Subject: A 5-inch FPV quadcopter that films cleanly

Hello,

We make racing and freestyle multirotors and sell them through specialist dealers. Pilots now want one aircraft that races and also brings home usable film, and they complain of propellers in the picture. We need a 5-inch FPV quadcopter for them, about 4,000 a year.

It flies on a six-cell pack, 22.2 V, and may draw 3,300 W at its peak. Packs run from 850 mAh to one of 78 x 38 x 42 mm and 225 g, all with XT60 plugs. Thrust should be at least six times the flying weight, which may reach 950 g with the large pack and an action camera. That camera is 60 x 50 x 32.5 mm, weighs up to 160 g and has a 1/4-20 socket underneath. With propellers and aerials off, the aircraft must lie in a 240 mm square bay of our carrying case.

The pilot's camera is 20 mm wide, with M2 holes 16 mm apart, and must tilt from level to 35 degrees up; the action camera from level to 20 degrees up. Set 20 degrees up, neither may see a propeller within a 130 degree view. The video transmitter is 33.5 mm square and 14 high, on M2 screws 25.5 mm apart, with two RP-SMA aerials. Pilots must be able to fit any 5-inch propeller with a 5 mm bore.

It will be crashed, often into wet grass and dust. A broken arm must be changed at the field with hexagon keys, without disturbing the boards. Pilots set it up over USB without opening it. Both flanks should be lit, so it can be followed at dusk.

It sells in the upper middle of the market: cost matters, but after flying and repair. We assemble by hand. Our shop stocks no carbon laminate, and our moulds don't fill polycarbonate thinner than 1 mm.

Regards

## Design

**What the brief asks of the frame**

Six times 950 g is 56 N, or 14 N a rotor. I size each motor mount for 16 N. Four rotors can then pull about 7 g, so everything carried is sized for 8 g: a 250 g pack presses with 20 N.

The peak is 3,300 / 22.2 = 149 A. A fast flip also loads the rotors. Bell, magnets and propeller have about 6 kg mm² of inertia; at 30,000 rpm and 15 rad/s that bends the shaft with 0.3 N m.

Coordinates: x runs aft from midway between the motor rows, y to the right, z up from the feet.

**Keeping the propellers out of the picture**

| Choice | Option | Result |
|---|---|---|
| Rotor layout | Square X, motors 87 mm out and 87 ahead, so the blades pass the nose by 5 mm | disc edge 59° off the pilot's lens axis; inside the 65° limit |
| | Front motors pulled back to x = -68 and out to y = 94 | 75°; chosen |
| Arms | One plate with four arms | one broken arm scraps the frame and strips the boards |
| | Four arms between two plates | one more plate and more screws; chosen |

The pilot's lens lies 42 mm ahead of the front motors. The disc centre is 114° off the axis, and the disc covers asin(65/103) = 39° to each side: 114 - 39 = 75° with the camera level, and 74° with it 20° up. For the action camera at 20° up, the nearest disc edge is 54 ahead, 62 aside and 60 below. That gives 73°.

The rear motors stand at (68, ±82). Front and rear discs are 136.5 mm apart between centres and 129.5 across, so they clear by 7 mm. Without propellers and aerials the aircraft measures about 208 x 217 mm.

**Arms that come out sideways**

Arms are 6 mm thick, between a bottom and a middle plate of 3. Two M3 screws hold each root. Where a board stack screw crosses the arm, a slot open toward the centreline lets the arm draw outward. An arm turned over serves the other side, so there are two shapes for four arms.

With no carbon laminate in the shop, I use phenolic laminate, coloured carbon grey. It carries steady thrust: a rear arm stands 86 mm out of the plates, and the screw hole 5 mm further in leaves 8.8 of its 12 mm width, so 16 x 91 / 52.8 = 28 MPa, and about 56 at the hole's edge, against about 100. Stiffness is the price. At about 8 GPa the tip rises 16 x 86³ / (3 x 8,000 x 216) = 2 mm, and a crash will break such arms early. The same outlines can be cut from bought-in carbon laminate.

**Rotors**

Each propeller sits directly on an outrunner with a bought 22 x 7 mm stator of 1,750 rpm per volt. That gives 5.46 mN m an ampere. Flat out a propeller takes an estimated 0.15 N m, or 27 A. The motor gives 0.1 N m steadily and 0.2 at its peak, so full throttle is for bursts.

Two 684 bearings stand 7.5 mm apart between centres, and the flip loads each with 0.3 N m / 7.5 mm = 40 N. Thrust pulls the shaft upward; the washer under it presses the lower bearing, through an O-ring, against its shoulder. An M5 stud takes any propeller with a 5 mm bore and a hub 5 to 7 mm high.

**Two cameras that hold their tilt**

The pilot's camera hangs between silicone dampers, each squeezed from 2.3 to 2 mm by the nose cheeks. At 8 g its 12 g exert about 8 N mm on the pivot; friction is estimated at 240 N mm, to be tested. The lower screw runs in an arc slot whose ends stop it at 0 and 40°.

The action camera slides from the left into its holder and is locked by a tripod screw. Camera and holder, about 180 g, need 14 N x 35 mm = 0.5 N m at 8 g. Four friction faces at a mean radius of 5 mm give that with 61 N of bolt force at a friction of 0.4. An M5 bolt gives far more when freshly tightened; how much is left once the TPU fingers have crept is to be tested.

**Boards, leads and lights**

The speed controller lies under the flight board on a 20 mm square of M3 screws with silicone grommets. Posts leave 23 mm between the decks; the stack screws end 3 mm below the top plate.

Three leads run along each arm under a cover to soldered pads. A 12 AWG pair runs from the tail socket over the transmitter. Signal plugs of different voltages have different numbers of ways. Each side panel carries twelve lamps, and the left one opens onto the USB socket.

**Materials and processes at 4,000 a year**

| Pieces | Material | Process | What it asks of the shape |
|---|---|---|---|
| Plates, arms | phenolic laminate | routed | flat outlines |
| Posts, crossbar | aluminium 7075-T6 | turned | tapped from both ends |
| Cheeks | aluminium 7075-T6 | milled | one plate thickness |
| Motor base, bell | aluminium 7075-T6 | turned, then milled | round seats, windows from above |
| Flux ring | steel S235 | turned | bore and outside run true |
| Shaft | stainless steel 420 | turned, hardened, ground | plain journal |
| Propellers, magnet comb | PA6-GF30 | injection moulded | blade edges of 0.4, too thin for this shop's polycarbonate |
| Panels, light guides | polycarbonate | injection moulded | walls of 1 mm or more |
| Lead covers | polycarbonate | extruded, sawn | constant section |
| Guards, tail pieces, camera base and holder | TPU | injection moulded | draft; steel sleeves under the motor and base screws |
| Dampers | silicone | compression moulded | open pockets |
| Battery pad | rubber | die cut | flat |
| Circuit boards | FR4 | placed, reflowed, coated | sockets, solder pads, barometer and boot button masked |

Stators, magnets, bearings, cameras, transmitter, aerials, connectors and fasteners are bought.

**Assembly and field repair**

Arms and tail bumper are stacked between the lower plates and screwed from below. Motors follow, then speed controller, transmitter and tail. The heavy leads are soldered while the speed controller lies open. All boards, the receiver too, get a conformal coating before they go in, and their pads get it once the leads are on. Flight board, nose, panels and top plate close the body; propellers go on last.

To change an arm, peel off its lead cover, take out four motor screws and two root screws, slacken the stack screw that crosses the arm, and draw the arm out. The motor stays on its leads.

**Check against the brief**

| Target | Verdict |
|---|---|
| 22.2 V, 3,300 W peak | missed with the 850 mAh pack, rated 0.85 x 150 = 127.5 A; with a larger pack, to be tested on the speed controller |
| Thrust six times weight | to be tested; estimated 60 N against 9.4 N at 960 g, 6.4 times |
| 950 g | to be weighed, but missed on the estimate: 850 g, or 870 g with a 160 g camera, and 870 + 225 - 135 = 960 g with the large pack; the carbon plates and arms must be thinned, as far as receiver and press nuts allow, and pierced to save 10 g and their own extra weight, by how much is to be worked out |
| 240 mm bay | met, 208 x 217 |
| Packs up to 78 x 38 x 42 | met, with two longer straps of 240 mm from the box: 170 go round the largest pack and the deck, 70 lap |
| Pilot's camera 0 to 35° | met, 0 to 40° |
| Action camera 0 to 20° | met; the large pack stops it at about 24° |
| No propeller in 130° | met, 74° and 73° against 65° |
| Fit of both cameras, transmitter, aerials | met: 20 mm wide on M2 16 apart; 60 x 50 x 32.5 on 1/4-20; 33.5 square on M2 25.5 apart, 14 high in 23; 6.35 mm RP-SMA threads in 6.4 holes |
| Any propeller with a 5 mm bore | met for hubs 5 to 7 mm high; missed for higher ones, which need a longer stud, and for thinner ones, which need a washer |
| Arm changed with keys | met, six screws out and one slackened |
| Crashes | missed in phenolic laminate; in carbon, to be proved by crash tests |
| Wet grass, dust | to be tested; the receiver's pocket drains and the boards are to be coated, but they are not sealed: sockets, barometer and boot button stay bare |
| USB, lit flanks | USB met, through a 10 x 4.2 mm opening; twelve lamps light each flank, but their brightness at dusk is to be tested |
| Cost | not costed; to be worked out before the series, with the moulds spread over 4,000 a year |

The phenolic arms are the main weakness. I don't release the frame for flight until carbon laminate is bought in.

The XT60 bears 60 A steadily, while full throttle takes about 110 A, so it must stay a matter of seconds. The flight board must time this, then throttle back to 46 A until connector and motors have cooled: the propellers take the motors' steady 0.1 N m at 30,000 x √(0.1 / 0.15) = 24,500 rpm, and 4 x 0.1 N m x 2,565 rad/s / 22.2 V = 46 A before losses. How many seconds both stand, and how long they must cool, is to be tested. There is no fuse, because one would cut the motors in flight; the flight board limits the current to 150 A instead. For the 850 mAh pack that limit must start at 120 A at every plug-in, and the pilot raises it only for a pack that bears 150 A. At 120 A the rotors speed up more slowly; whether it suffices for full throttle, and whether the current measurement is true enough to stay below 127.5 A, is to be tested. The rear discs pass the tail's socket block by only about 4 mm; whether the soft block stays clear of them at 8 g has to be tried before release. The pilot's camera has a 155° lens, so blade tips may show at its very edges.

Open points, none of them in the model below yet:

- The carbon holds up the release, and so do the crash tests and the tests of both current limits, of the coated boards and of the socket block at 8 g.
- The weight saving and the costing can wait for the first flights, but not for the series.
- The flight board's 120 A start and timed throttling back, the coating, the two 240 mm straps, and the longer stud and washers for other propeller hubs have still to be added.

design.py (build123d, millimetres) builds the pieces and their assembly, and ends with product, the parts list, where each made piece names the folder of its shop programs. Its other words: bodies: what moves as one, the first standing still; joins: how the copies of a body hold; joints: a tree, each at 0 in the pose drawn; holds_by: the pair that keeps a setting, or hand, or load; stops: copies that meet at the end of a range; cables: drawn only; order: each copy with the way it comes from, and how far; show: about six seconds of the product at work; in_place: wound, tied or threaded where it sits; carries: the load of its use; yearly: how many are made in a year; spec: the ratings, loads, sizes and flows of such a product; drives: what moves each axis; tools: tool points with their payload; balances: it walks, flies, swims or balances. Part 1 of 3:

FILE: design.py
"""5-inch deadcat FPV quadcopter. x runs toward the tail, y to the aircraft's right, z up from the feet."""
import functools
import math

from build123d import *

# Levels of the frame
PLATE_T, ARM_T, TOP_T, POST_H = 3, 6, 2, 23
BOTTOM_Z = 6
ARM_Z = BOTTOM_Z + PLATE_T
MIDDLE_Z = ARM_Z + ARM_T
FLOOR_Z = MIDDLE_Z + PLATE_T
TOP_Z = FLOOR_Z + POST_H
ROOF_Z = TOP_Z + TOP_T

# Plan of the frame: the right half
FRONT_MOTOR, FRONT_SWEEP = (-68, 94), 104.5
REAR_MOTOR, REAR_SWEEP = (68, 82), 39.5
FRONT_POST, MID_POST, REAR_POST = (-54, 12.5), (-3.5, 12.5), (42, 10)
POST_AF, POST_CHAMFER, POST_THREAD, POST_DRILLED = 5, 0.6, 6, 8
POST_SUNK, POST_KEY = 1, (7.1, 5.1)  # a slot in the middle plate keeps each hexagon from turning
POST_R = POST_AF / math.sqrt(3)
STACK_X, STACK_PITCH = -28.5, 20
VIDEO_X, VIDEO_PITCH = 20, 25.5
M2_HOLE, M3_HOLE, M3_CORE = 2.2, 3.2, 2.5
NUT_SHANK, NUT_SEAT, NUT_SEAT_DEEP = 4.2, 6.5, 1.5  # flush press nuts
SLEEVE_OUT, SLEEVE_L, SLEEVE_FLANGE, SLEEVE_RIM, SLEEVE_HOLE = 5, 2.4, 6.5, 0.4, 4.9  # steel sleeves carry the screws' clamp past the TPU
TAIL_END = 46
SEAM = 0.1  # half the gap between arm roots

# Arms: places run from the motor's axis, (outward, across)
FRONT_LOBE, REAR_LOBE, LOBE_SCREW_IN = -65, -86, 5
ROOT_HALF, NECK_HALF, NECK = 6, 4.8, -15
ARCH_Y, ARCH_FRONT, ARCH_REAR = 16, (-42, 12), (-21.5, 15)  # corner's x, radius
MOTOR_PAD = [(-11, 5.6, 3), (-8.3, 10, 2), (-0.3, 9.6, 5), (10.6, 12.8, 1.5), (14.4, 9, 1.5), (9, -0.4, 3),
             (11.4, -6.3, 1.5), (6.1, -11.5, 1.5), (0.1, -9.9, 5), (-8.3, -10.3, 2), (-11, -5.6, 3)]
MOTOR_PCD, MOTOR_RELIEF = 16, 7  # 2207 motor face: four M3 on a 16 circle
GUARD_WALL, GUARD_FOOT, GUARD_TOP, GUARD_SEAT, GUARD_PLAY = 1.4, ARM_Z - 2, MIDDLE_Z - 0.6, ARM_Z - SLEEVE_L, 0.1
FOOT_TOP = [(-11.5, 5), (-8, 10), (0, 10), (9.5, 10.5), (9.5, 0), (6, -11), (-8, -10.5), (-11.5, -5)]
FOOT_SOLE = [(-3, 1.5), (-1.5, 3), (1.5, 4), (5, 3), (7, 0), (4, -3.5), (-1.5, -3), (-3, -1.5)]
HEAD_ROOM = SLEEVE_FLANGE + 0.2
COVER_BASE, COVER_TOP, COVER_H, COVER_WALL = 9.6, 7.6, 3, 0.9  # a USB-C plug, 12.35 x 6.5, passes over it to the transmitter
COVER_END, FRONT_COVER, REAR_COVER = -19, 39, 60  # their inner ends leave the leads room to climb clear of the middle plate's edge

# Motor, from the arm's top face
BASE_T, LOBE_R, HUB_D, STATOR_SEAT_D, TUBE_D, TUBE_TOP = 3.4, 3, 14, 12.6, 11, 13.5
BEARING_BORE, BEARING_D, BEARING_W, BEARING_Z, SHOULDER_D = 4, 9, 4, (2, 9.5), 7.8  # 684ZZ
BALL_D, BALL_TRACK, BEARING_SEAT = 1.6, 6.5, BEARING_D + 0.02
STATOR_D, STATOR_H, STATOR_Z, TEETH, END_TURNS = 22, 7, 6, 12, 1.6
TOOTH_W = 2.1  # the teeth carry the magnets' flux without saturating
AIR_GAP, MAGNET_T, MAGNET_H, MAGNET_ARC, MAGNETS = 0.2, 1.2, 7.5, 19.5, 14
RING_IN = STATOR_D + 2 * (AIR_GAP + MAGNET_T)
MAGNET_Z = STATOR_Z + (STATOR_H - MAGNET_H) / 2
RING_D, RING_TIGHT, RING_Z, RING_H, BOND = 27.2, 0.05, 5, 8.5, 0.04  # 1.2 of steel carries the magnets' flux below its knee
COMB_IN, COMB_PLAY, COMB_TOOTH, COMB_ARC = 22.5, 0.08, 2.5, 5.8  # the comb that spaces and stops the magnets
RING_STOP_D = 26  # the bell's shoulder for the flux ring; it leaves room round the comb for its gate's stub
BELL_D, BELL_CEILING, BELL_RIM, PROP_SEAT, SEAT_D = 28.6, 15.2, 17, 19, 11
HEX_WINDOW = [(5.4, 0), (7, 2.6), (10, 3), (12.2, 1.5), (12.2, -1.5), (10, -3), (7, -2.6)]
WEDGE_WINDOW = [(7.6, 0), (11.7, 3.7), (12.3, 0), (11.7, -3.7)]
WINDOWS, WINDOW_R = 5, 0.8
SHAFT_PRESS_D, SHAFT_TIGHT, COLLAR_D, LAND_D, SHAFT_FOOT, SHAFT_TIP = 5.5, 0.03, 7, 5.4, 1.2, 33.5
STUD_D, THREAD_FROM, KEEPER_D, KEEPER_THREAD, KEEPER_DRILLED = 5, 24, 2.5, 6, 7.5  # M5 propeller stud
JOURNAL_ROOT = 0.2

# Propeller, 5.1 x 3.5. Rows: radius, width in plan, blade angle, thickness, lead of the chord's middle
PROP_HUB_D, PROP_HUB_H, PROP_BORE, BLADES, BLADE_Z, EDGE_LAND = 13, 7, 5.1, 3, 3.7, 0.4
BLADE = [(4.6, 8.6, 29, 3, 0), (11, 9.4, 31, 2.5, 0.3), (19, 11.8, 27, 1.9, 0.6), (28, 15, 22, 1.6, 0.8), (37, 15.4, 19.5, 1.4, 0.6),
         (46, 13.6, 17, 1.25, 0), (54, 10.8, 15, 1.15, -1), (60, 7.6, 13.5, 1, -2.2), (64.5, 3.6, 12.5, 0.7, -3.6)]
# Its aerofoil, from the trailing edge to the round nose: share of the chord, and shares of the thickness above and below the edges' land
AEROFOIL = [(0, 0, 0), (0.1, 0.33, 0.07), (0.27, 0.62, 0.1), (0.5, 0.83, 0.11), (0.7, 0.86, 0.14), (0.86, 0.68, 0.19), (0.96, 0.33, 0.15), (1, 0, 0)]

# Nose: side views, (x, z, corner radius)
CHEEK_Y, CHEEK_T = 12, 5
CHEEK_SCREW_Y = CHEEK_Y + CHEEK_T / 2
CHEEK_TOP_X, CHEEK_FOOT_X, NOSE_END = -91, -101, -105
CHEEK = [(-107.5, TOP_Z, 1), (-84, TOP_Z, 1), (-84, 35, 1), (-93, 15, 2), (-93, ARM_Z, 1), (NOSE_END - 1.6, ARM_Z, 1.6),
         (NOSE_END - 1.6, 6.2, 1), (-118, 6.2, 1), (-122, 12.5, 1.5), (-121.3, 16, 2)]
CHEEK_WINDOW = [(-105.5, 36), (-88, 36), (-98, 14), (-111.5, 14), (-115.3, 18.3)]
CHEEK_WINDOW_R, CHEEK_BEVEL, CHEEK_RELIEF, CHEEK_TAPPED = 1.6, 0.6, 1, 6.5
CROSSBAR, CROSSBAR_D = (-117.3, 13.8), 6
EYE, EYE_TILT, EYE_MOST, EYE_HOLES, EYE_W = (-92.5, 30.5), 30, 40, 16, 20  # 20 mm flight camera, M2 holes 16 apart
DAMPER = [(-106, 38, 1), (-86, 38, 1), (-87, 22, 3), (-87, 10.5, 2), (-97, 10.5, 3), (-111, 12, 2), (-116.5, 19, 2)]
DAMPER_PLUG, DAMPER_FLOOR, DAMPER_SQUEEZE, EYE_HEAD_ROOM = 1.5, 1.5, 0.3, 4.2  # cheeks and screw heads press the silicone, 30 Shore A, on the camera

# Side panel: side view
PANEL_END = 37.5
PANEL_WALL, PANEL_NOSE_Y, PANEL_BULGE_Y, PANEL_TAIL_Y, PANEL_KNEE = 1.5, 17.5, 20, 18.5, FLOOR_Z + 9
PANEL_TOP, PANEL_SILL, PANEL_NOTCH, STRAP_NOTCH = TOP_Z - 0.1, FLOOR_Z + 0.1, FLOOR_Z + 4, TOP_Z - 1.7
PANEL = [(-83.8, PANEL_TOP), (-83.8, 35), (-92.8, 15), (-92.8, ARM_Z + 0.1), (-60, ARM_Z + 0.1), (-60, PANEL_SILL), (-54.5, PANEL_SILL),
         (-53, PANEL_NOTCH), (-41.5, PANEL_NOTCH), (-40, PANEL_SILL), (-17, PANEL_SILL), (-15, PANEL_NOTCH), (-2, PANEL_NOTCH),
         (0, PANEL_SILL), (2.5, PANEL_SILL), (2.5, 32), (4.5, 33.8), (33.5, 33.8), (33.5, PANEL_SILL), (PANEL_END, PANEL_SILL), (PANEL_END, PANEL_TOP),
         (20.5, PANEL_TOP), (19, STRAP_NOTCH), (8, STRAP_NOTCH), (6.5, PANEL_TOP), (-16.5, PANEL_TOP), (-18, STRAP_NOTCH), (-42, STRAP_NOTCH), (-42, PANEL_TOP)]
LIGHT_SLOTS = [[(-90, 18), (-88.5, 20), (-83, 20.3), (-84, 17.3), (-87.5, 16.3)],
               [(-82, 26.5), (-79.3, 32), (-76.5, 32), (-73.5, 36.8), (-71.7, 36.3), (-75.5, 29.5), (-78, 29.5), (-80, 25)],
               [(-78, 18), (-77.3, 19.5), (-72.5, 19.5), (-68, 15), (-69, 13.8), (-73.3, 18)],
               [(-65.8, 31.6), (-65.8, 33.1), (-61.3, 33.1), (-61.3, 31.6)], [(-65.8, 28.6), (-65.8, 30.1), (-61.3, 30.1), (-61.3, 28.6)],
               [(-43, 28.6), (-41.2, 32.5), (-39.8, 31.5), (-41.5, 28)], [(-19.6, 32), (-18.5, 33), (-13.5, 29.2), (-14.5, 28)],
               [(6.5, 38), (12.3, 37.4), (12.3, 35.9), (7.5, 35.9)], [(25, 37.4), (30.4, 38), (29.6, 35.9), (25, 35.9)]]
PANEL_FACETS = [[(-84.5, 34), (-84.5, 42), (-73, 42), (-73, 38.5), (-77.5, 34)], [(-82, 8), (-78.5, 16.5), (-74, 16.5), (-68, 10.5), (-68, 8)],
                [(-47.5, 23.3), (-38, 26.5), (-38, 23.3)], [(-26, 17), (-24, 21), (-18.5, 21), (-18.5, 17)], [(-36.8, 26.8), (-22, 26.8), (-13, 23.5), (-13, 23), (-36.8, 23)]]
FACET_DEEP, GUIDE_T, GUIDE_FLAT = 0.4, 1.2, 1
GUIDE = [(-91.8, 15.5), (-83, 35), (-76, 38), (-70, 38), (-66, 34.3), (-43, 34.3), (-40, 38.8), (-20, 38.8), (-17, 34.3), (1, 34.3), (3, 38.8),
         (32, 38.8), (32, 34.8), (5.5, 34.8), (1, 27.4), (-21, 27.4), (-23, 35.3), (-37.5, 35.3), (-39, 27.4), (-64, 27.4), (-66.5, 12.8), (-71, 12.8), (-74, 15.5)]
CLIP_Z, HOOK_Z, CLIP_H, CLIP_WALL, CLIP_MOUTH = (24, 35), 28, 3, 1.2, 4.9
HOOK_BACK = [(PANEL_END, PANEL_TAIL_Y - PANEL_WALL / 2), (REAR_POST[0] + 0.5, REAR_POST[1] + POST_AF / 2 + CLIP_WALL)]

# Lights: side views. A board in the nose and a strip along the body put a lamp behind every slot
LIGHT_T, LIGHT_Y, STRIP_Y, PEG_D, LAMP_ROOM = 0.8, 13, PANEL_TAIL_Y - PANEL_WALL - GUIDE_FLAT, 1.6, (2.6, 1.4)
LIGHT = [(-90, 15), (-81.5, 34), (-77, 37.5), (-70, 37.5), (-66, 35), (-58.6, 35), (-58.6, 27), (-65, 21), (-66.5, 13), (-73, 13), (-75, 15)]
STRIP = [(-49, 27.6), (-39, 27.6), (-37.8, 35), (-24, 35), (-22.5, 27.6), (3.2, 27.6), (3.2, 32.4), (5, 32.4), (6.5, 34.6), (31.5, 34.6), (31.5, 38.8),
         (1.1, 38.8), (1.1, 34.6), (-17.5, 34.6), (-20, 38.8), (-41, 38.8), (-44, 34.6), (-49, 34.6)]
LIGHT_LAMPS = [(-86, 18.3), (-79.8, 28), (-77.3, 31), (-73.8, 34.5), (-75.3, 18.7), (-70.3, 16), (-63.8, 32.3), (-63.8, 29.3)]
STRIP_LAMPS, TAIL_LAMPS = [(-41.5, 30.3), (-16.5, 30.5)], [(9.7, 36.7), (27.5, 36.7)]
LIGHT_PEGS, STRIP_PEGS = [(-82, 23), (-69.5, 31.5)], [(-44.8, 31), (-10, 31)]
LIGHT_PORT, LIGHT_PADS, STRIP_PADS = (-73, 24), [(-60.3, 32.5), (-60.3, 29.5)], [(-47.5, 32.8), (-47.5, 29.2)]

# Board stack
BOARD_T, GROMMET_H, GROMMET_FOOT, GROMMET_D, GROMMET_NECK, GROMMET_SQUEEZE = 1.6, 8, 3.2, 6, 4, 0.3
ESC_Z = FLOOR_Z + GROMMET_FOOT
FC_Z = ESC_Z + GROMMET_H
ESC_TOP, FC_TOP = ESC_Z + BOARD_T, FC_Z + BOARD_T
ESC_SIZE, FC_SIZE, BOARD_R = (42, 35), (30, 27), 2
USB_X, USB_TONGUE, USB_MOUTH, USB_OPENING = -31, 16.7, 18.2, (10, 4.2)  # USB-C receptacle, 8.94 x 3.26
USB_Z = FC_TOP + 1.63
ESC_PORT, FC_PORT, BOOT_BUTTON = 17.7, 11.9, (-3.5, 11)  # from the stack's centre
PORT_BACK, PORT_MOUTH, PORT_H, PLUG_END, PLUG_Z = -1.675, 2.575, 2.9, 4.6, 1.5  # JST SH side-entry socket and plug, 1 mm pitch
PHASE_X, PHASE_Y, SUPPLY_PAD, SUPPLY_HOLE = (13.2, 16.2, 19.2), 15.9, (18.6, 5.8), 3.1  # solder pads, from the stack's centre
SERIAL_WAYS, VIDEO_WAYS, NOSE_WAYS, DRIVE_WAYS, MODULE_WAYS, LIGHT_WAYS = 9, 6, 7, 8, 4, 2  # no plug fits a socket of another voltage
CAP_D, CAP_L, CAP_PITCH, CAP_LEG, CAP_HOLE, CAP_OVER = 10, 12.5, 5, 0.6, 0.8, 0.7  # radial can
CAP_EAR, CAP_BEND = (30.2, 4.6, 9.4), 3  # it lies beside an ear of the speed controller: the ear's end and sides
CAP_PAD = (ESC_SIZE[0] / 2 + CAP_D / 2 + 0.05, (CAP_EAR[1] + CAP_EAR[2]) / 2)
VIDEO_SIZE, VIDEO_H, VIDEO_PORT_Z, COAX_Y, PIGTAIL = 33.5, 14, 10, 10.5, (3.6, 5.5)

# Action camera: its own frame has the hinge as origin
HINGE, HINGE_TILT, HINGE_HOLE = (-74, 51.5), 23, 5.2  # three-finger action camera mount, M5 bolt
MOUNT_T, MOUNT_SEAT, FINGER_T, FINGER_PLAY, OUTER_FINGER, NUT_ROOM = 3, SLEEVE_L, 3, 0.1, 8.5, 6.5
MOUNT_FINGER_R, HOLDER_FINGER_R, HINGE_WASHER = 7, 7.5, (5.3, 10, 1)  # the standard finger ends in R7.5
ACTION_FRONT, ACTION_BACK, ACTION_LEFT, ACTION_RIGHT, ACTION_LOW, ACTION_HIGH, ACTION_R = -10, 22.5, -30, 30, 9.3, 59.3, 6
LENS_FRONT, LENS_RIGHT, LENS_LOW = -18, -1.5, 27
HOLDER_WALL, HOLDER_LEFT, HOLDER_GRIP, ROOF_LEFT, FLOOR_LEFT = 1.9, -26, 0.25, 2, -10
RIB_T, RIB_PITCH, RIBS, RIB_FIRST, RIB_FRONT, HOOD_FRONT = 2, 3.7, 15, -24, -15, -19.5
LENS_OPENING = [(-35, LENS_LOW - 0.4), (LENS_RIGHT + 1, LENS_LOW - 0.4), (LENS_RIGHT + 1, ACTION_HIGH - 1), (-22, ACTION_HIGH - 1), (-22, 70), (-35, 70)]
SCREEN, MICROPHONES, MICROPHONE_D = (4.5, 26, 26, 51), [(11.15, 54.5), (-18.45, 20.5)], 1.5
KEEL, KEEL_Y = [(RIB_FRONT + 0.5, 10), (-11.5, 4.8), (-10.5, 4.8), (-7.5, 8)], (5, 10)
BACK_LEFT, BACK_WINDOW = -24, (36, 34)  # the frame behind the camera
TRIPOD_X, TRIPOD_D, TRIPOD_DEEP, TRIPOD_HEAD = 15, 6.35, 5.5, (10, 2)  # tripod socket, 1/4-20

# Battery and tail
PAD_T, PAD_FRONT, PAD_END, BATTERY_X, BATTERY_SIZE, BATTERY_R = 3, -29.5, 38, -1, (70, 32, 30), 3
STRAP_X, STRAP_W, STRAP_T = (-23.5, 13.5), 10, 1.2
SOCKET, SOCKET_LEAN, SOCKET_BLOCK, SOCKET_SCREWS = (62, 46.7), 40, (28, 12.6), 21.2  # XT60E-M panel socket
XT60, XT60_FLANGE, SOCKET_SCREW_L = (15.8, 8.3), (26, 2), 9.5
FILTER_SIZE, FILTER_DEEP = (10.6, 8, 6), 16
AERIAL, AERIAL_RISE, AERIAL_SPLAY, AERIAL_LONG, SMA_D, SMA_AF, SMA_WALL = (66.8, 6, 31.3), 45.5, 10.3, 91, 6.35, 8, 3  # RP-SMA, 1/4-36
SMA_HOLE, SMA_NUT, SMA_PLUG, SMA_FACE, SMA_END = 6.4, 1.8, 2.2, 7, 9
TAIL_HALF, TAIL_FRONT, TAIL_GAP, SMA_SEAT = 12, TAIL_END + 0.3, 5.6, 10.8
COLLAR = [(37.7, 5), (37.9, 12), (40, 14.3), (44.5, 14.3), (47.5, 11.5), (47.5, 5)]  # round a rear standoff
TAIL = [(TAIL_FRONT, FLOOR_Z - 1), (76.2, FLOOR_Z - 1), (80.2, 22), (76.6, 26.9), (70.9, 26.9), (59.6, 38.2), (TAIL_FRONT, 38.2)]
GUSSET = [(47, 24.5), (52, 27.4), (58.4, 37), (58.4, 41), (47, 32)]  # from each collar to the socket's block
GPS, GPS_SIZE = (76.5, FLOOR_Z + 1.4), (12, 16, 4.8)  # aft of the aerial plugs
BUMPER_HALF, BUMPER_FRONT, BUMPER_CREST, BUMPER_END = 14.2, 37.5, 64.5, 70
RECEIVER, RECEIVER_SIZE, DRAIN_D = (55, ARM_Z), (12, 18, 1.8), 2.5
DIPOLE, DIPOLE_SPAN, DIPOLE_D, DIPOLE_HUB = (66, BOTTOM_Z + 1.2), 64, 2, 6  # control aerial, across the tail bumper
BUZZER, BUZZER_D, BUZZER_H = (-68, 0), 9, 4.2
SPACER_D = 6

DRAFT = 1
UP = (Align.CENTER, Align.CENTER, Align.MIN)
DOWN = (Align.CENTER, Align.CENTER, Align.MAX)


def outline(corners, radius=0):
    """A face inside the corners (x, y) or (x, y, radius)."""
    if sum(a[0] * b[1] - a[1] * b[0] for a, b in zip(corners, corners[1:] + corners[:1])) < 0:
        corners = corners[::-1]
    radii = [c[2] if len(c) > 2 else radius for c in corners]
    with BuildLine() as line:
        if any(radii):
            FilletPolyline(*[c[:2] for c in corners], radius=radii, close=True)
        else:
            Polyline(*[c[:2] for c in corners], close=True)
    return Face(line.wire())


def both_halves(half):
    return half + [(x, -y, *r) for x, y, *r in reversed(half)]


def pairs(*places):
    return [(x, side * y) for x, y in places for side in (-1, 1)]


def side_view(y):
    """The plane at y on which sketches read (x, z); it faces left."""
    return Plane.XZ.offset(-y)


def on_arm(motor, sweep, out, across=0, *radius):
    c, s = math.cos(math.radians(sweep)), math.sin(math.radians(sweep))
    return (motor[0] + out * c - across * s, motor[1] + out * s + across * c, *radius)


on_front = functools.partial(on_arm, FRONT_MOTOR, FRONT_SWEEP)
on_rear = functools.partial(on_arm, REAR_MOTOR, REAR_SWEEP)
STACK_FRONT, STACK_REAR = (STACK_X - STACK_PITCH / 2, STACK_PITCH / 2), (STACK_X + STACK_PITCH / 2, STACK_PITCH / 2)
FRONT_BOLT, REAR_BOLT = on_front(FRONT_LOBE - LOBE_SCREW_IN), on_rear(REAR_LOBE - LOBE_SCREW_IN)
POSTS, STACK, BOLTS = pairs(FRONT_POST, MID_POST, REAR_POST), pairs(STACK_FRONT, STACK_REAR), pairs(FRONT_BOLT, REAR_BOLT)
VIDEO_HOLES = pairs((VIDEO_X - VIDEO_PITCH / 2, VIDEO_PITCH / 2), (VIDEO_X + VIDEO_PITCH / 2, VIDEO_PITCH / 2))
CHEEK_TOPS, CHEEK_FEET = pairs((CHEEK_TOP_X, CHEEK_SCREW_Y)), pairs((CHEEK_FOOT_X, CHEEK_SCREW_Y))
MOTOR_HOLES = [on_arm((0, 0), 45 + 90 * k, MOTOR_PCD / 2) for k in range(4)]
ARCH = [(ARCH_FRONT[0], ARCH_Y, ARCH_FRONT[1]), (ARCH_REAR[0], ARCH_Y, ARCH_REAR[1])]
LOBES = [on_front(FRONT_LOBE, ROOT_HALF, 2), on_front(FRONT_LOBE, -ROOT_HALF, 2), *ARCH, on_rear(REAR_LOBE, ROOT_HALF, 2), on_rear(REAR_LOBE, -ROOT_HALF, 2)]


# ---------------------------------------------------------------- carbon plates and arms

def make_bottom_plate():
    half = [(NOSE_END, 17.8, 2), (-85, 17.8, 2), (-80, 14, 3), (-60, 14, 2), (-56, 21, 3), *LOBES, (1, 18, 2), (1, 10, 2), (9.5, 10, 2),
            (12.5, 17, 2), (27.5, 17, 2), (30.5, 10, 2), (35, 10, 2), (38, 14.5, 2), (TAIL_END, 14.5, 2)]
    with BuildPart() as plate:
        with BuildSketch():
            add(outline(both_halves(half)))
            add(outline(both_halves([(-96, 3, 2), (-92, 6, 2), (-80, 6, 2), (-76, 3, 2)])), mode=Mode.SUBTRACT)  # air inlet
            add(outline(both_halves([(9, 2.5, 2), (14, 6, 2), (27, 6, 2), (32, 2.5, 2)])), mode=Mode.SUBTRACT)
            with Locations(*POSTS, *STACK, *BOLTS, *CHEEK_FEET):
                Circle(M3_HOLE / 2, mode=Mode.SUBTRACT)
        extrude(amount=PLATE_T)
    return plate.part


def post_keys():
    """The slots in which the standoffs stand; the rear ones run out at the plate's end."""
    with BuildSketch() as slots:
        with Locations(*pairs(FRONT_POST, MID_POST)):
            SlotOverall(*POST_KEY)
        with Locations(*pairs((REAR_POST[0] + 2, REAR_POST[1]))):
            SlotOverall(POST_KEY[0] + 4, POST_KEY[1])
    return slots.sketch


def make_middle_plate():
    half = [(-58.5, 15.5, 2), (-55.7, 21, 3), *LOBES, (1, 19, 1.6), (3, 15.8, 1.6), (35.5, 15.8, 2), (38, 14.5, 3), (TAIL_END, 14.5, 2)]
    with BuildPart() as plate:
        with BuildSketch():
            add(outline(both_halves(half)))
            add(outline(both_halves([(10, 4, 2), (14, 8, 2), (26, 8, 2), (30, 4, 2)])), mode=Mode.SUBTRACT)  # air to the transmitter
            with Locations(*POSTS):
                Circle(M3_HOLE / 2, mode=Mode.SUBTRACT)
            with Locations(*VIDEO_HOLES):
                Circle(M2_HOLE / 2, mode=Mode.SUBTRACT)
        extrude(amount=PLATE_T)
        with Locations(*[(x, y, PLATE_T) for x, y in STACK + BOLTS]):
            CounterBoreHole(NUT_SHANK / 2, NUT_SEAT / 2, NUT_SEAT_DEEP)
        with BuildSketch(Plane.XY.offset(PLATE_T)):
            add(post_keys())
        extrude(amount=-POST_SUNK, mode=Mode.SUBTRACT)
    return plate.part


def make_top_plate():
    waist = BATTERY_SIZE[1] / 2  # the straps pass here
    half = [(-93, 8, 3), (-95, 11.5, 2), (-95, 18, 2), (-73, 18, 3), (-71, 17.5, 3), (-45, 18, 2), (-42, waist, 2), (-17.5, waist, 2), (-14.5, 18, 2),
            (4.5, 18, 2), (7.5, waist, 2), (19.5, waist, 2), (22.5, 18, 2), (37, 18, 3), (TAIL_END, 13.5, 2)]
    with BuildPart() as plate:
        with BuildSketch():
            add(outline(both_halves(half)))
            with Locations((-72, 0), (-43, 0), (-23.5, 0), (-3.5, 0), (13.5, 0), (30, 0)):  # vents
                add(outline(both_halves([(-5.5, 4), (0, 7.5), (5.5, 4)]), 2), mode=Mode.SUBTRACT)
            with Locations(*POSTS, *CHEEK_TOPS):
                Circle(M3_HOLE / 2, mode=Mode.SUBTRACT)
            with Locations((STACK_X + BOOT_BUTTON[0], BOOT_BUTTON[1])):  # a pin reaches the boot button
                Circle(M3_HOLE / 2, mode=Mode.SUBTRACT)
        extrude(amount=TOP_T)
    return plate.part


def arm(place, hand, root, root_holes, stack_screw):
    """A right arm; turned over it is the left one. hand: the side of its long horn."""
    tip = [(NECK, NECK_HALF, 10), *MOTOR_PAD, (NECK, -NECK_HALF, 10)]
    with BuildPart() as piece:
        with BuildSketch():
            add(outline([place(out, hand * across, r) for out, across, r in tip] + root))
            with Locations(*root_holes, *[place(*hole) for hole in MOTOR_HOLES]):
                Circle(M3_HOLE / 2, mode=Mode.SUBTRACT)
            with Locations(place(0)):
                Circle(MOTOR_RELIEF / 2, mode=Mode.SUBTRACT)
            with Locations((stack_screw[0], 0)):  # the arm draws out sideways and leaves the board stack in place
                SlotCenterToCenter(2 * stack_screw[1], M3_HOLE, rotation=90, mode=Mode.SUBTRACT)
        extrude(amount=ARM_T)
    return piece.part


def make_front_arm():
    root = [on_front(FRONT_LOBE, -ROOT_HALF, 20), ARCH[0], (STACK_X - SEAM, ARCH_Y, 0.5), (STACK_X - SEAM, SEAM, 0.5), (-52, SEAM, 2), (-58.5, 7, 2),
            (-58.5, 15.5, 2), (-55.7, 21, 3), on_front(FRONT_LOBE, ROOT_HALF, 20)]
    return arm(on_front, 1, root, [FRONT_POST, FRONT_BOLT], STACK_FRONT)


def make_rear_arm():
    root = [on_rear(REAR_LOBE, ROOT_HALF, 20), ARCH[1], (STACK_X + SEAM, ARCH_Y, 0.5), (STACK_X + SEAM, SEAM, 0.5), (-8, SEAM, 2), (1, 9, 2),
            (1, 19, 3), on_rear(REAR_LOBE, -ROOT_HALF, 20)]
    return arm(on_rear, -1, root, [MID_POST, REAR_BOLT], STACK_REAR)


def post(diameter, length, edge=0.2):
    """A round bar, tapped M3 at both ends."""
    point = M3_CORE / 2 / math.tan(math.radians(59))
    bore = [(0, POST_DRILLED + point), (M3_CORE / 2, POST_DRILLED), (M3_CORE / 2, POST_THREAD), (1.5, POST_THREAD), (1.5, 0), (diameter / 2 - edge, 0), (diameter / 2, edge)]
    with BuildPart() as piece:
        with BuildSketch(Plane.XZ):
            add(outline(bore + [(r, length - z) for r, z in reversed(bore)]))
        revolve(axis=Axis.Z)
    return piece.part


def make_standoff():
    with BuildPart() as standoff:
        with BuildSketch():
            RegularPolygon(POST_R, 6)
        extrude(amount=POST_H + POST_SUNK)
        add(post(POST_AF + 1, POST_H + POST_SUNK, POST_CHAMFER), mode=Mode.INTERSECT)
    return standoff.part


def make_crossbar():
    return post(CROSSBAR_D, 2 * CHEEK_Y)


# ---------------------------------------------------------------- arm fittings

def guard_pad(grown):
    """The arm's motor pad with a length of its neck, grown all round."""
    with BuildSketch() as sketch:
        add(outline([(NECK - 4, NECK_HALF + 0.1, 0), (NECK, NECK_HALF, 10), *MOTOR_PAD, (NECK, -NECK_HALF, 10), (NECK - 4, -NECK_HALF - 0.1, 0)]))
        offset(amount=grown, kind=Kind.INTERSECTION)
    return sketch.face()


def head_rooms():
    """The motor screws' heads lie deep, on the flanges of their sleeves."""
    with BuildPart() as rooms, Locations(*MOTOR_HOLES):
        Cone(HEAD_ROOM / 2 + 0.1, HEAD_ROOM / 2, GUARD_SEAT, align=UP)
    return rooms.part


@functools.cache
def make_guard():
    """Foot and bumper under a motor, long horn to the left of the arm."""
    with BuildPart() as guard:
        extrude(Pos(0, 0, GUARD_FOOT) * guard_pad(GUARD_WALL), GUARD_TOP - GUARD_FOOT, taper=DRAFT / 2)
        loft([Pos(0, 0, GUARD_FOOT) * outline(FOOT_TOP), outline(FOOT_SOLE)], ruled=True)
        extrude(Pos(0, 0, GUARD_TOP) * -guard_pad(GUARD_PLAY + 0.05), GUARD_TOP - ARM_Z, taper=DRAFT / 2, mode=Mode.SUBTRACT)
        with BuildSketch(Plane.XZ):  # the walls end in a slope
            add(outline([(-25, 0), (-12.8, 0), (-12.8, ARM_Z), (-9, GUARD_TOP + 0.5), (-25, GUARD_TOP + 0.5)]))
        extrude(amount=20, both=True, mode=Mode.SUBTRACT)
        with Locations(*MOTOR_HOLES):
            Cylinder(SLEEVE_HOLE / 2, ARM_Z, align=UP, mode=Mode.SUBTRACT)
        add(head_rooms(), mode=Mode.SUBTRACT)
        with Locations((0, 0, ARM_Z)):  # cored against sink
            Cone(MOTOR_RELIEF / 2 - 1, MOTOR_RELIEF / 2 - 0.5, 5.5, align=DOWN, mode=Mode.SUBTRACT)
    return guard.part


def make_mirrored_guard():
    return mirror(make_guard(), Plane.XZ)


COVER_SECTION = [(-COVER_BASE / 2, 0), (-COVER_BASE / 2, 1.4), (-COVER_TOP / 2, COVER_H), (COVER_TOP / 2, COVER_H), (COVER_BASE / 2, 1.4), (COVER_BASE / 2, 0),
                 (COVER_BASE / 2 - 1.3, 0), (COVER_BASE / 2 - 1.3, 1.4), (COVER_TOP / 2 - 0.8, COVER_H - COVER_WALL),
                 (0.8 - COVER_TOP / 2, COVER_H - COVER_WALL), (1.3 - COVER_BASE / 2, 1.4), (1.3 - COVER_BASE / 2, 0)]


def lead_cover(length):
    with BuildPart() as cover:
        with BuildSketch(Plane.YZ):
            add(outline(COVER_SECTION))
        extrude(amount=-length)
    return cover.part


def make_front_lead_cover():
    return lead_cover(FRONT_COVER)


def make_rear_lead_cover():
    return lead_cover(REAR_COVER)


# ---------------------------------------------------------------- motor and propeller

def turned(profile):
    """A body of revolution about z from its half section (r, z)."""
    with BuildPart() as piece:
        with BuildSketch(Plane.XZ):
            add(outline(profile))
        revolve(axis=Axis.Z)
    return piece.part


def motor_foot():
    with BuildSketch() as foot:
        Circle(HUB_D / 2)
        for turn in (45, 135):
            SlotCenterToCenter(MOTOR_PCD, 2 * LOBE_R, rotation=turn)
        fillet([v for v in foot.vertices() if abs(Vector(v).length - HUB_D / 2) < 0.01 and min(abs(v.X), abs(v.Y)) > 0.1], 2.2)
    return foot.face()


def make_motor_base():
    seat, low, high = BEARING_SEAT / 2, BEARING_Z[0] + BEARING_W, BEARING_Z[1]
    with BuildPart() as base:
        extrude(motor_foot(), BASE_T)
        Cylinder(STATOR_SEAT_D / 2, STATOR_Z, align=UP)
        Cylinder(TUBE_D / 2, TUBE_TOP, align=UP)
        chamfer(base.edges().group_by(Axis.Z)[-1], 0.3)
        add(turned([(0, 0), (seat + 0.3, 0), (seat, 0.3), (seat, low), (SHOULDER_D / 2, low), (SHOULDER_D / 2, high), (seat, high),
                    (seat, TUBE_TOP - 0.3), (seat + 0.3, TUBE_TOP), (0, TUBE_TOP)]), mode=Mode.SUBTRACT)
        with Locations(*MOTOR_HOLES):
            Cylinder(1.5, BASE_T, align=UP, mode=Mode.SUBTRACT)  # M3
    return base.part


BELL_OUTSIDE = [(SEAT_D / 2, PROP_SEAT), (SEAT_D / 2 + 0.4, PROP_SEAT - 0.4), (BELL_D / 2 - 1.1, BELL_RIM), (BELL_D / 2, BELL_CEILING), (BELL_D / 2, RING_Z + 0.3), (BELL_D / 2 - 0.3, RING_Z)]
BELL_INSIDE = [(RING_D / 2 + 0.2, RING_Z), (RING_D / 2, RING_Z + 0.2), (RING_D / 2, RING_Z + RING_H), (RING_STOP_D / 2, RING_Z + RING_H), (RING_STOP_D / 2, BELL_CEILING),
               (SHAFT_PRESS_D / 2 + 0.3, BELL_CEILING), (SHAFT_PRESS_D / 2, BELL_CEILING + 0.3), (SHAFT_PRESS_D / 2, PROP_SEAT)]


def make_bell():
    with BuildPart() as bell:
        add(turned(BELL_OUTSIDE + BELL_INSIDE))
        with BuildSketch(Plane.XY.offset(BELL_CEILING)):
            with PolarLocations(0, WINDOWS):
                add(outline(HEX_WINDOW, WINDOW_R))
            with PolarLocations(0, WINDOWS, 180 / WINDOWS):
                add(outline(WEDGE_WINDOW, WINDOW_R))
        extrude(amount=PROP_SEAT - BELL_CEILING, mode=Mode.SUBTRACT)
    return bell.part


def make_flux_ring():
    with BuildPart() as ring:
        Cylinder((RING_D + RING_TIGHT) / 2, RING_H, align=UP)
        chamfer(ring.edges().group_by(Axis.Z)[-1], 0.3)
        Cylinder(RING_IN / 2, RING_H, align=UP, mode=Mode.SUBTRACT)
    return ring.part


def make_magnet_comb():
    """Lies against the bell's ceiling; the magnets stop on its ring, between its teeth."""
    inside, outside, high = COMB_IN / 2, RING_IN / 2 - COMB_PLAY, BELL_CEILING - MAGNET_Z - MAGNET_H
    with BuildPart() as tooth:
        for z, arc in ((0, COMB_ARC), (0.5 - COMB_TOOTH, COMB_ARC - 0.2), (-COMB_TOOTH, COMB_ARC - 1.5)):
            with BuildSketch(Plane.XY.offset(z)):
                add(outline([on_arm((0, 0), way * arc / 2, r) for r, way in ((inside + 0.05, -1), (outside - 0.05, -1), (outside - 0.05, 1), (inside + 0.05, 1))]))
        loft(ruled=True)
    with BuildPart() as comb:
        Cylinder(outside, high, align=UP)
        Cylinder(inside, high, align=UP, mode=Mode.SUBTRACT)
        with PolarLocations(0, MAGNETS, MAGNET_ARC / 2 + 180 / MAGNETS):
            add(tooth.part)
    return comb.part


JOURNAL_D = BEARING_BORE - 0.01
SHAFT_OUTSIDE = [(JOURNAL_D / 2 - 0.2, SHAFT_FOOT), (JOURNAL_D / 2, SHAFT_FOOT + 0.3), (JOURNAL_D / 2, TUBE_TOP), (LAND_D / 2, TUBE_TOP), (LAND_D / 2, TUBE_TOP + 0.4),
                 (COLLAR_D / 2, TUBE_TOP + 0.4), (COLLAR_D / 2, BELL_CEILING), ((SHAFT_PRESS_D + SHAFT_TIGHT) / 2, BELL_CEILING),
                 ((SHAFT_PRESS_D + SHAFT_TIGHT) / 2, PROP_SEAT - 0.8), (STUD_D / 2, PROP_SEAT - 0.2), (STUD_D / 2, SHAFT_TIP - 0.6), (STUD_D / 2 - 0.6, SHAFT_TIP)]


def make_shaft():
    core, tapped, drilled = 2.05 / 2, SHAFT_FOOT + KEEPER_THREAD, SHAFT_FOOT + KEEPER_DRILLED  # M2.5
    with BuildPart() as shaft:
        add(turned(SHAFT_OUTSIDE + [(0, SHAFT_TIP), (0, drilled + 0.6), (core, drilled), (core, tapped), (KEEPER_D / 2, tapped), (KEEPER_D / 2, SHAFT_FOOT)]))
        fillet(shaft.edges().filter_by(GeomType.CIRCLE).filter_by_position(Axis.Z, TUBE_TOP, TUBE_TOP).sort_by(SortBy.RADIUS)[0], JOURNAL_ROOT)
    return shaft.part


def make_stator_core():
    with BuildPart() as core:
        with BuildSketch():
            Circle(STATOR_D / 2)
            Circle(STATOR_D / 2 - 0.6, mode=Mode.SUBTRACT)
            with PolarLocations(STATOR_D / 2, TEETH, 180 / TEETH):
                Rectangle(2, 1.3, mode=Mode.SUBTRACT)  # slot mouths
            with PolarLocations(8.5, TEETH):
                Rectangle(4.4, TOOTH_W)
            Circle(6.7)
            Circle(TUBE_D / 2 + BOND / 2, mode=Mode.SUBTRACT)
        extrude(amount=STATOR_H)
    return core.part


def make_winding():
    with BuildPart() as winding:
        with PolarLocations(0, TEETH):
            add(coil())
        with Locations((0, 0, -END_TURNS)):  # the links from coil to coil
            Cylinder(7.6, 0.8, align=UP)
            Cylinder(6.6, 0.8, align=UP, mode=Mode.SUBTRACT)
    return winding.part


def coil():
    with BuildPart() as one:
        for radius, width in ((6.8, 3.4), (10, 4.8)):
            with BuildSketch(Plane.YZ.offset(radius)), Locations((0, STATOR_H / 2)):
                RectangleRounded(width, STATOR_H + 2 * END_TURNS - 0.2, 1.5)
        loft()
        with Locations((8.5, 0, 0)):
            Box(5, TOOTH_W, STATOR_H, align=UP, mode=Mode.SUBTRACT)
    return one.part


def make_magnet():
    with BuildPart() as magnet:
        with BuildSketch(Plane.XZ), Locations((RING_IN / 2 - BOND / 2, 0)):
            Rectangle(MAGNET_T - BOND / 2, MAGNET_H, align=(Align.MAX, Align.MIN))
        revolve(axis=Axis.Z, revolution_arc=MAGNET_ARC)
    return magnet.part


def make_bearing_inner():
    with BuildPart() as ring:
        Cylinder(2.8, BEARING_W, align=UP)
        Cylinder(BEARING_BORE / 2, BEARING_W, align=UP, mode=Mode.SUBTRACT)
        chamfer(ring.edges().filter_by(GeomType.CIRCLE).group_by(SortBy.RADIUS)[0], JOURNAL_ROOT)
        with Locations((0, 0, BEARING_W / 2)):
            Torus(BALL_TRACK / 2, BALL_D / 2 + 0.01, mode=Mode.SUBTRACT)
    return ring.part


def make_bearing_outer():
    """With its shields and the ring of its balls."""
    with BuildPart() as ring:
        add(turned([(3.7, 0), (BEARING_D / 2, 0), (BEARING_D / 2, BEARING_W), (3.7, BEARING_W), (3.7, BEARING_W - 0.3), (2.83, BEARING_W - 0.3), (2.83, BEARING_W - 0.6),
                    (3.7, BEARING_W - 0.6), (3.7, 0.6), (2.83, 0.6), (2.83, 0.3), (3.7, 0.3)]))
        with Locations((0, 0, BEARING_W / 2)):
            Torus(BALL_TRACK / 2, BALL_D / 2)
    return ring.part


def blade_edges(row):
    """Trailing and leading edge (y, z) at the foot of their lands, and the blade's thickness."""
    _, width, angle, thick, lead = row
    rise, middle = width / 2 * math.tan(math.radians(angle)), BLADE_Z - (EDGE_LAND + thick) / 4
    return (lead - width / 2, middle - rise), (lead + width / 2, middle + rise), thick


@functools.cache
def make_propeller():
    """Turns anticlockwise, seen from above."""
    with BuildPart() as blade:
        for row in BLADE:
            (y0, z0), (y1, z1), thick = blade_edges(row)
            chord = [(y0 + (y1 - y0) * f, z0 + (z1 - z0) * f, (thick - EDGE_LAND) * above, (thick - EDGE_LAND) * below) for f, above, below in AEROFOIL]
            back, face = [(y, z + EDGE_LAND + above) for y, z, above, _ in chord], [(y, z - below) for y, z, _, below in reversed(chord)]
            with BuildSketch(Plane.YZ.offset(row[0])):
                with BuildLine():
                    Spline(*back)
                    Line(back[-1], face[0])
                    Spline(*face)
                    Line(face[-1], back[0])
                make_face()
        loft()
    with BuildPart() as propeller:
        Cone(PROP_HUB_D / 2, PROP_HUB_D / 2 - 0.08, PROP_HUB_H, align=UP)
        with PolarLocations(0, BLADES):
            add(blade.part)
        Cone(PROP_BORE / 2 + 0.07, PROP_BORE / 2, PROP_HUB_H, align=UP, mode=Mode.SUBTRACT)
        with PolarLocations(4.4, 2 * BLADES, 30):  # cored from below
            Cone(0.85, 0.75, 4.5, align=UP, mode=Mode.SUBTRACT)
    return propeller.part


def make_mirrored_propeller():
    return mirror(make_propeller(), Plane.XZ)


# ---------------------------------------------------------------- nose

def eye_arc(width):
    """The way of the flight camera's lower screw."""
    with BuildSketch() as slot:
        SlotArc(Edge.make_circle(EYE_HOLES, Plane.XY.shift_origin(EYE), 270 - EYE_MOST, 270), width)
    return slot.face()


@functools.cache
def make_right_cheek():
    with BuildPart() as cheek:
        with BuildSketch(side_view(CHEEK_Y + CHEEK_T)):
            add(outline(CHEEK))
        extrude(amount=CHEEK_T)
        with BuildSketch(side_view(CHEEK_Y + CHEEK_T)):
            add(outline(CHEEK_WINDOW, CHEEK_WINDOW_R))
            with Locations(CROSSBAR):
                Circle(M3_HOLE / 2)
        extrude(amount=CHEEK_T, mode=Mode.SUBTRACT)
        chamfer(cheek.faces().sort_by(Axis.Y)[-1].outer_wire().edges(), CHEEK_BEVEL)
        with BuildSketch(side_view(CHEEK_Y + CHEEK_RELIEF)):  # room for the lower camera screw
            add(eye_arc(EYE_HEAD_ROOM))
        extrude(amount=CHEEK_RELIEF, mode=Mode.SUBTRACT)
        with Locations((CHEEK_TOP_X, CHEEK_SCREW_Y, TOP_Z)):
            Cylinder(1.5, CHEEK_TAPPED, align=DOWN, mode=Mode.SUBTRACT)  # M3
        with Locations((CHEEK_FOOT_X, CHEEK_SCREW_Y, ARM_Z)):
            Cylinder(1.5, CHEEK_TAPPED, align=UP, mode=Mode.SUBTRACT)  # M3
    return cheek.part


def make_left_cheek():
    return mirror(make_right_cheek(), Plane.XZ)


@functools.cache
def make_right_damper():
    face = CHEEK_Y + DAMPER_PLUG
    with BuildPart() as damper:
        with BuildSketch(side_view(CHEEK_Y)):
            add(outline(DAMPER))
        extrude(amount=CHEEK_Y - EYE_W / 2 + DAMPER_SQUEEZE)
        with BuildSketch(side_view(face)):
            add(outline(CHEEK_WINDOW, CHEEK_WINDOW_R))
            offset(amount=-0.05)
        extrude(amount=DAMPER_PLUG)
        with BuildSketch(side_view(face + 0.6)):  # forked rib
            add(outline([(-109, 26.5), (-108.2, 28), (-99.5, 22.8), (-95, 25.6), (-95.6, 24), (-99.5, 20.9)], 0.3))
        extrude(amount=0.6)
        for y, width in ((EYE_W / 2 - DAMPER_SQUEEZE, M2_HOLE - 0.1), (EYE_W / 2 + DAMPER_FLOOR, EYE_HEAD_ROOM)):
            with BuildSketch(side_view(y)):
                add(eye_arc(width))
                with Locations(EYE):
                    Circle(width / 2)
            extrude(amount=-CHEEK_T, mode=Mode.SUBTRACT)
    return damper.part


def make_left_damper():
    return mirror(make_right_damper(), Plane.XZ)


def make_flight_camera():
    middle = -EYE_HOLES / 2
    with BuildPart() as camera:
        with Locations((0.75, 0, middle)):
            Box(13.5, EYE_W, 23.3)
        chamfer(camera.edges().filter_by(Axis.Y), 1.5)
        with Locations(Plane.YZ.offset(-6)), Locations((0, middle)):
            Cylinder(8.5, 5, align=DOWN)  # lens barrel
        with BuildSketch(Plane.YZ.offset(-11)), Locations((0, middle)):  # lens hood
            RectangleRounded(EYE_W - 0.4, 23, 7)
        extrude(amount=-6)
        chamfer(camera.faces().sort_by(Axis.X)[0].edges(), 0.6)
        with BuildSketch(Plane.YZ.offset(-17)), Locations((0, middle)):
            RectangleRounded(EYE_W - 4, 19.4, 5.5)
        extrude(amount=1.5, mode=Mode.SUBTRACT)
        for side in (-1, 1):
            with Locations(*[Location((0, side * EYE_W / 2, z), (90, 0, 0)) for z in (0, -EYE_HOLES)]):
                Cylinder(1, 7, mode=Mode.SUBTRACT)  # M2
    return camera.part


def make_flight_lens():
    with BuildPart() as lens:
        with BuildSketch(Plane.YZ.offset(-15.5)), Locations((0, -EYE_HOLES / 2)):
            RectangleRounded(EYE_W - 4, 19.4, 5.5)
        extrude(amount=-0.8)
        with Locations(Plane.YZ.offset(-16.3)), Locations((0, -EYE_HOLES / 2)):
            Cone(4.5, 6.5, 0.6, align=DOWN)
    return lens.part


# ---------------------------------------------------------------- side panels

@functools.cache
def panel_form():
    """All that lies inside the right panel's outer face."""
    with BuildPart() as form:
        with BuildSketch():
            add(outline([(-130, -30), (-130, PANEL_NOSE_Y), (-66.5, PANEL_NOSE_Y), (-62, PANEL_BULGE_Y), (-2, PANEL_BULGE_Y), (2, PANEL_TAIL_Y), (75, PANEL_TAIL_Y), (75, -30)]))
        extrude(amount=75, both=True)
        with BuildSketch(Plane.YZ):  # the shoulder leans in
            add(outline([(PANEL_BULGE_Y, PANEL_KNEE), (PANEL_TAIL_Y, TOP_Z), (PANEL_TAIL_Y, 80), (25, 80), (25, PANEL_KNEE)]))
        extrude(amount=140, both=True, mode=Mode.SUBTRACT)
        with BuildSketch(side_view(PANEL_TAIL_Y)):  # recess of the service port
            add(outline([(-37.3, 29), (-22.5, 29), (-22.5, 46), (-37.3, 46)]))
        extrude(amount=-2, taper=-50, mode=Mode.SUBTRACT)
    return form.part


def panel_layer(shape, outer, inner):
    """What of the side view's shape lies between two depths under the panel's outer face."""
    with BuildPart() as layer:
        with BuildSketch(side_view(25)):
            add(shape)
        extrude(amount=15)
        add(Pos(0, -outer, 0) * panel_form(), mode=Mode.INTERSECT)
        add(Pos(0, -inner, 0) * panel_form(), mode=Mode.SUBTRACT)
    return layer.part

@functools.cache
def make_right_panel():
    r, y = POST_R, FRONT_POST[1]
    jaw = [(r + CLIP_WALL + 0.15, 21), (r + CLIP_WALL, y - 2.4), (r + 0.3, y - 2.4), (CLIP_MOUTH / 2, y - 1.4), (CLIP_MOUTH / 2 - 0.15, 21)]
    a, b = REAR_POST
    hook = [*HOOK_BACK, (HOOK_BACK[1][0], b), (a - CLIP_MOUTH / 2, b), (a - CLIP_MOUTH / 2, b - 1.4), (a - r - 0.3, b - 2.4), (a - r - CLIP_WALL, b - 2.4),
            (a - r - CLIP_WALL - 0.1, b + 2), (PANEL_END - 0.4, 15.3), (PANEL_END - 2, 16.9), (PANEL_END - 2, HOOK_BACK[0][1])]
    with BuildPart() as clips:
        for z in CLIP_Z:
            with BuildSketch(Plane.XY.offset(z)), Locations((FRONT_POST[0], 0), (MID_POST[0], 0)):
                add(outline(jaw))
                add(outline([(-a, b) for a, b in jaw]))
                with Locations((0, y)):
                    RegularPolygon(r + 0.02, 6, mode=Mode.SUBTRACT)
            extrude(amount=CLIP_H)
        with BuildSketch(Plane.XY.offset(HOOK_Z)):  # the tail leg hooks round the rear standoff
            add(outline(hook))
            with Locations(REAR_POST):
                RegularPolygon(r + 0.02, 6, mode=Mode.SUBTRACT)
        extrude(amount=CLIP_H)
        with BuildSketch(Plane.YZ), Locations(*[(0, z) for z in (*CLIP_Z, HOOK_Z)]):  # draft
            add(outline([(b - 3, 0.2), (21, 0), (21, CLIP_H), (b - 3, CLIP_H - 0.2)]))
        extrude(amount=70, both=True, mode=Mode.INTERSECT)
        add(Pos(0, -PANEL_WALL / 2, 0) * panel_form(), mode=Mode.INTERSECT)
    with BuildPart() as panel:
        add(panel_layer(outline(PANEL), 0, PANEL_WALL))
        add(clips.part)
        add(panel_layer([outline(facet) for facet in PANEL_FACETS], -1, FACET_DEEP), mode=Mode.SUBTRACT)
        with BuildSketch(side_view(25)):
            add([outline(slot) for slot in LIGHT_SLOTS])
        extrude(amount=10, mode=Mode.SUBTRACT)
    return panel.part


def make_left_panel():
    with BuildPart() as panel:
        add(mirror(make_right_panel(), Plane.XZ, mode=Mode.PRIVATE))
        with BuildSketch(side_view(-15)), Locations((USB_X, USB_Z)):
            RectangleRounded(*USB_OPENING, 1.9)
        extrude(amount=10, mode=Mode.SUBTRACT)
    return panel.part


@functools.cache
def make_right_light_guide():
    """A sheet of diffusing plastic with a lens in every slot; the lamps shine straight through it."""
    with BuildSketch() as plugs:
        add([outline(slot) for slot in LIGHT_SLOTS])
        offset(amount=-0.1, kind=Kind.INTERSECTION)
    with BuildPart() as pegs:
        for y, places in ((LIGHT_Y, LIGHT_PEGS), (STRIP_Y, STRIP_PEGS)):
            with Locations(side_view(y)), Locations(*places):
                Cylinder(1.4, 5, align=DOWN)
                Cylinder(PEG_D / 2 - 0.05, LIGHT_T, align=UP)
        add(Pos(0, -PANEL_WALL - GUIDE_T / 2, 0) * panel_form(), mode=Mode.INTERSECT)
    with BuildPart() as guide:
        add(panel_layer(outline(GUIDE), PANEL_WALL, PANEL_WALL + GUIDE_T))
        add(panel_layer(plugs.sketch, 0.1, PANEL_WALL + GUIDE_T / 2))
        with Locations((FRONT_POST[0], STRIP_Y, 0)):  # a flat for the strip
            Box(100, 2, 100, align=(Align.MIN, Align.MAX, Align.MIN), mode=Mode.SUBTRACT)
        add(pegs.part)
        with BuildSketch(side_view(STRIP_Y)), Locations(*TAIL_LAMPS):
            Rectangle(*LAMP_ROOM)
        extrude(amount=-GUIDE_FLAT, taper=3, mode=Mode.SUBTRACT)
    return guide.part


def make_left_light_guide():
    return mirror(make_right_light_guide(), Plane.XZ)


# ---------------------------------------------------------------- boards and what they carry

def lamp_board(corners, pegs):
    """A left board, drawn as in the side view."""
    with BuildPart() as board:
        with BuildSketch():
            add(outline(corners, 0.6))
            with Locations(*pegs):
                Circle(PEG_D / 2, mode=Mode.SUBTRACT)
        extrude(amount=LIGHT_T)
    return board.part


def make_light_board():
    return lamp_board(LIGHT, LIGHT_PEGS)


def make_mirrored_light_board():
    return mirror(make_light_board(), Plane.XZ)


def make_light_strip():
    return lamp_board(STRIP, STRIP_PEGS)


def make_mirrored_light_strip():
    return mirror(make_light_strip(), Plane.XZ)


def stack_board(shape):
    with BuildPart() as board:
        with BuildSketch():
            add(shape)
            with GridLocations(STACK_PITCH, STACK_PITCH, 2, 2):
                Circle(GROMMET_NECK / 2, mode=Mode.SUBTRACT)
        extrude(amount=BOARD_T)
    return board.part


def make_speed_controller():
    x, y, (end, near, far) = ESC_SIZE[0] / 2, ESC_SIZE[1] / 2, CAP_EAR
    with BuildSketch() as shape:
        add(outline([(x, y), (-x, y), (-x, -y), (x, -y), (x, near), (end, near), (end, far), (x, far)], 1))
        with Locations(*pairs(SUPPLY_PAD)):
            Circle(SUPPLY_HOLE / 2, mode=Mode.SUBTRACT)
        with Locations(CAP_PAD), GridLocations(CAP_PITCH, 0, 2, 1):
            Circle(CAP_HOLE / 2, mode=Mode.SUBTRACT)
    return stack_board(shape.sketch)


def make_flight_board():
    x, y, port = FC_SIZE[0] / 2, FC_SIZE[1] / 2, USB_X - STACK_X
    return stack_board(outline([(x, y, BOARD_R), (-x, y, BOARD_R), (-x, -y, BOARD_R), (port - 5.7, -y, 1), (port - 5.7, -USB_TONGUE, 0.5),
                                (port + 5.7, -USB_TONGUE, 0.5), (port + 5.7, -y, 1), (x, -y, BOARD_R)]))


def make_usb_socket():
    with BuildPart() as socket:
        with BuildSketch(Plane.XZ):
            RectangleRounded(8.94, 3.26, 1.3)
        extrude(amount=-7.3)
        with BuildSketch(Plane.XZ):
            RectangleRounded(8.34, 2.56, 1.1)
            Rectangle(6.7, 0.7, mode=Mode.SUBTRACT)
        extrude(amount=-6.2, mode=Mode.SUBTRACT)
    return socket.part


def port_room(ways):
    """Where a plug lies in its socket; the cut corners key it."""
    y = ways / 2 + 0.3
    return extrude(Plane.YZ.offset(PORT_MOUTH) * outline([(-y, 0.5), (y, 0.5), (y, 1.9), (y - 0.5, 2.4), (0.5 - y, 2.4), (-y, 1.9)]), 3, dir=(-1, 0, 0), mode=Mode.PRIVATE)


def make_signal_socket(ways):
    with BuildPart() as socket:
        with Locations(((PORT_BACK + PORT_MOUTH) / 2, 0)):
            Box(PORT_MOUTH - PORT_BACK, ways + 2, PORT_H, align=UP)
        add(port_room(ways), mode=Mode.SUBTRACT)
    return socket.part


def make_signal_plug(ways):
    with BuildPart() as plug:
        add(port_room(ways + 0.06))  # a little tight
        with Locations(((PORT_MOUTH + PLUG_END) / 2, 0, PORT_H)):
            Box(PLUG_END - PORT_MOUTH, ways + 1, PORT_H - 0.1, align=DOWN)
    return plug.part


def make_grommet():
    r, neck, over = GROMMET_D / 2, GROMMET_NECK / 2, GROMMET_FOOT + BOARD_T
    return turned([(1.5, 0), (r - 0.4, 0), (r, 0.6), (r, GROMMET_FOOT), (neck, GROMMET_FOOT), (neck, over), (r, over), (r, GROMMET_H - 0.6), (r - 0.4, GROMMET_H), (1.5, GROMMET_H)])


def make_capacitor():
    """The can, and its two legs, bent into the board."""
    r = CAP_D / 2
    with BuildPart() as can:
        add(turned([(0, 0), (r - 0.5, 0), (r, 0.5), (r, 2), (r - 0.5, 2.6), (r, 3.2), (r, CAP_L - 0.5), (r - 0.5, CAP_L), (0, CAP_L)]))
        for x in (-CAP_PITCH / 2, CAP_PITCH / 2):
            with BuildLine(Plane.YZ.offset(x)) as leg:
                FilletPolyline((0, 0), (0, -CAP_BEND), (-CAP_OVER - BOARD_T - 0.5, -CAP_BEND), radius=CAP_LEG)
            with BuildSketch(), Locations((x, 0)):
                Circle(CAP_LEG / 2)
            sweep(path=leg.wire())
    return can.part


def facing_ahead(mouth, z):
    """The place of a unit's own socket, with its mouth at that x."""
    return Pos(mouth + PORT_MOUTH, 0, z) * Rot(0, 0, 180)


VIDEO_SOCKET, RECEIVER_SOCKET, GPS_SOCKET = facing_ahead(-VIDEO_SIZE / 2, VIDEO_PORT_Z), facing_ahead(1, RECEIVER_SIZE[2]), facing_ahead(-GPS_SIZE[0] / 2, 0.2)


def make_video_transmitter():
    with BuildPart() as unit:
        with BuildSketch():
            RectangleRounded(VIDEO_SIZE, VIDEO_SIZE, 2.5)
        extrude(amount=VIDEO_H)
        chamfer(unit.edges().group_by(Axis.Z)[-1], 0.6)
        with Locations((0, 0, VIDEO_H)), GridLocations(0, 2.2, 1, 10):  # cooling fins
            Box(24, 1.1, 1.2, align=DOWN, mode=Mode.SUBTRACT)
        with BuildSketch(side_view(-VIDEO_SIZE / 2)), Locations((0, 3.7)):  # its own USB-C port
            RectangleRounded(8.4, 2.6, 1.1)
        extrude(amount=-6, mode=Mode.SUBTRACT)
        add(VIDEO_SOCKET * port_room(VIDEO_WAYS), mode=Mode.SUBTRACT)
        with Locations((-VIDEO_SIZE / 2, COAX_Y, VIDEO_PORT_Z + PLUG_Z)):  # socket of the camera's coaxial bundle
            Box(1, 7, 2.2, mode=Mode.SUBTRACT)
        with BuildSketch(Plane.YZ.offset(VIDEO_SIZE / 2)), Locations(*[(side * PIGTAIL[0], PIGTAIL[1]) for side in (-1, 1)]):  # U.FL sockets
            Circle(1.8)
            Circle(1, mode=Mode.SUBTRACT)
        extrude(amount=-1.3, mode=Mode.SUBTRACT)
        with GridLocations(VIDEO_PITCH, VIDEO_PITCH, 2, 2):
            Cylinder(1, 4.5, align=UP, mode=Mode.SUBTRACT)  # M2
    return unit.part


def make_receiver():
    with BuildPart() as unit:
        Box(*RECEIVER_SIZE, align=UP)
        add(RECEIVER_SOCKET * make_signal_socket(MODULE_WAYS))
        with Locations((3.5, RECEIVER_SIZE[1] / 2 - 2.5, RECEIVER_SIZE[2])):
            Cylinder(1, 1.2, align=UP)  # U.FL socket
    return unit.part
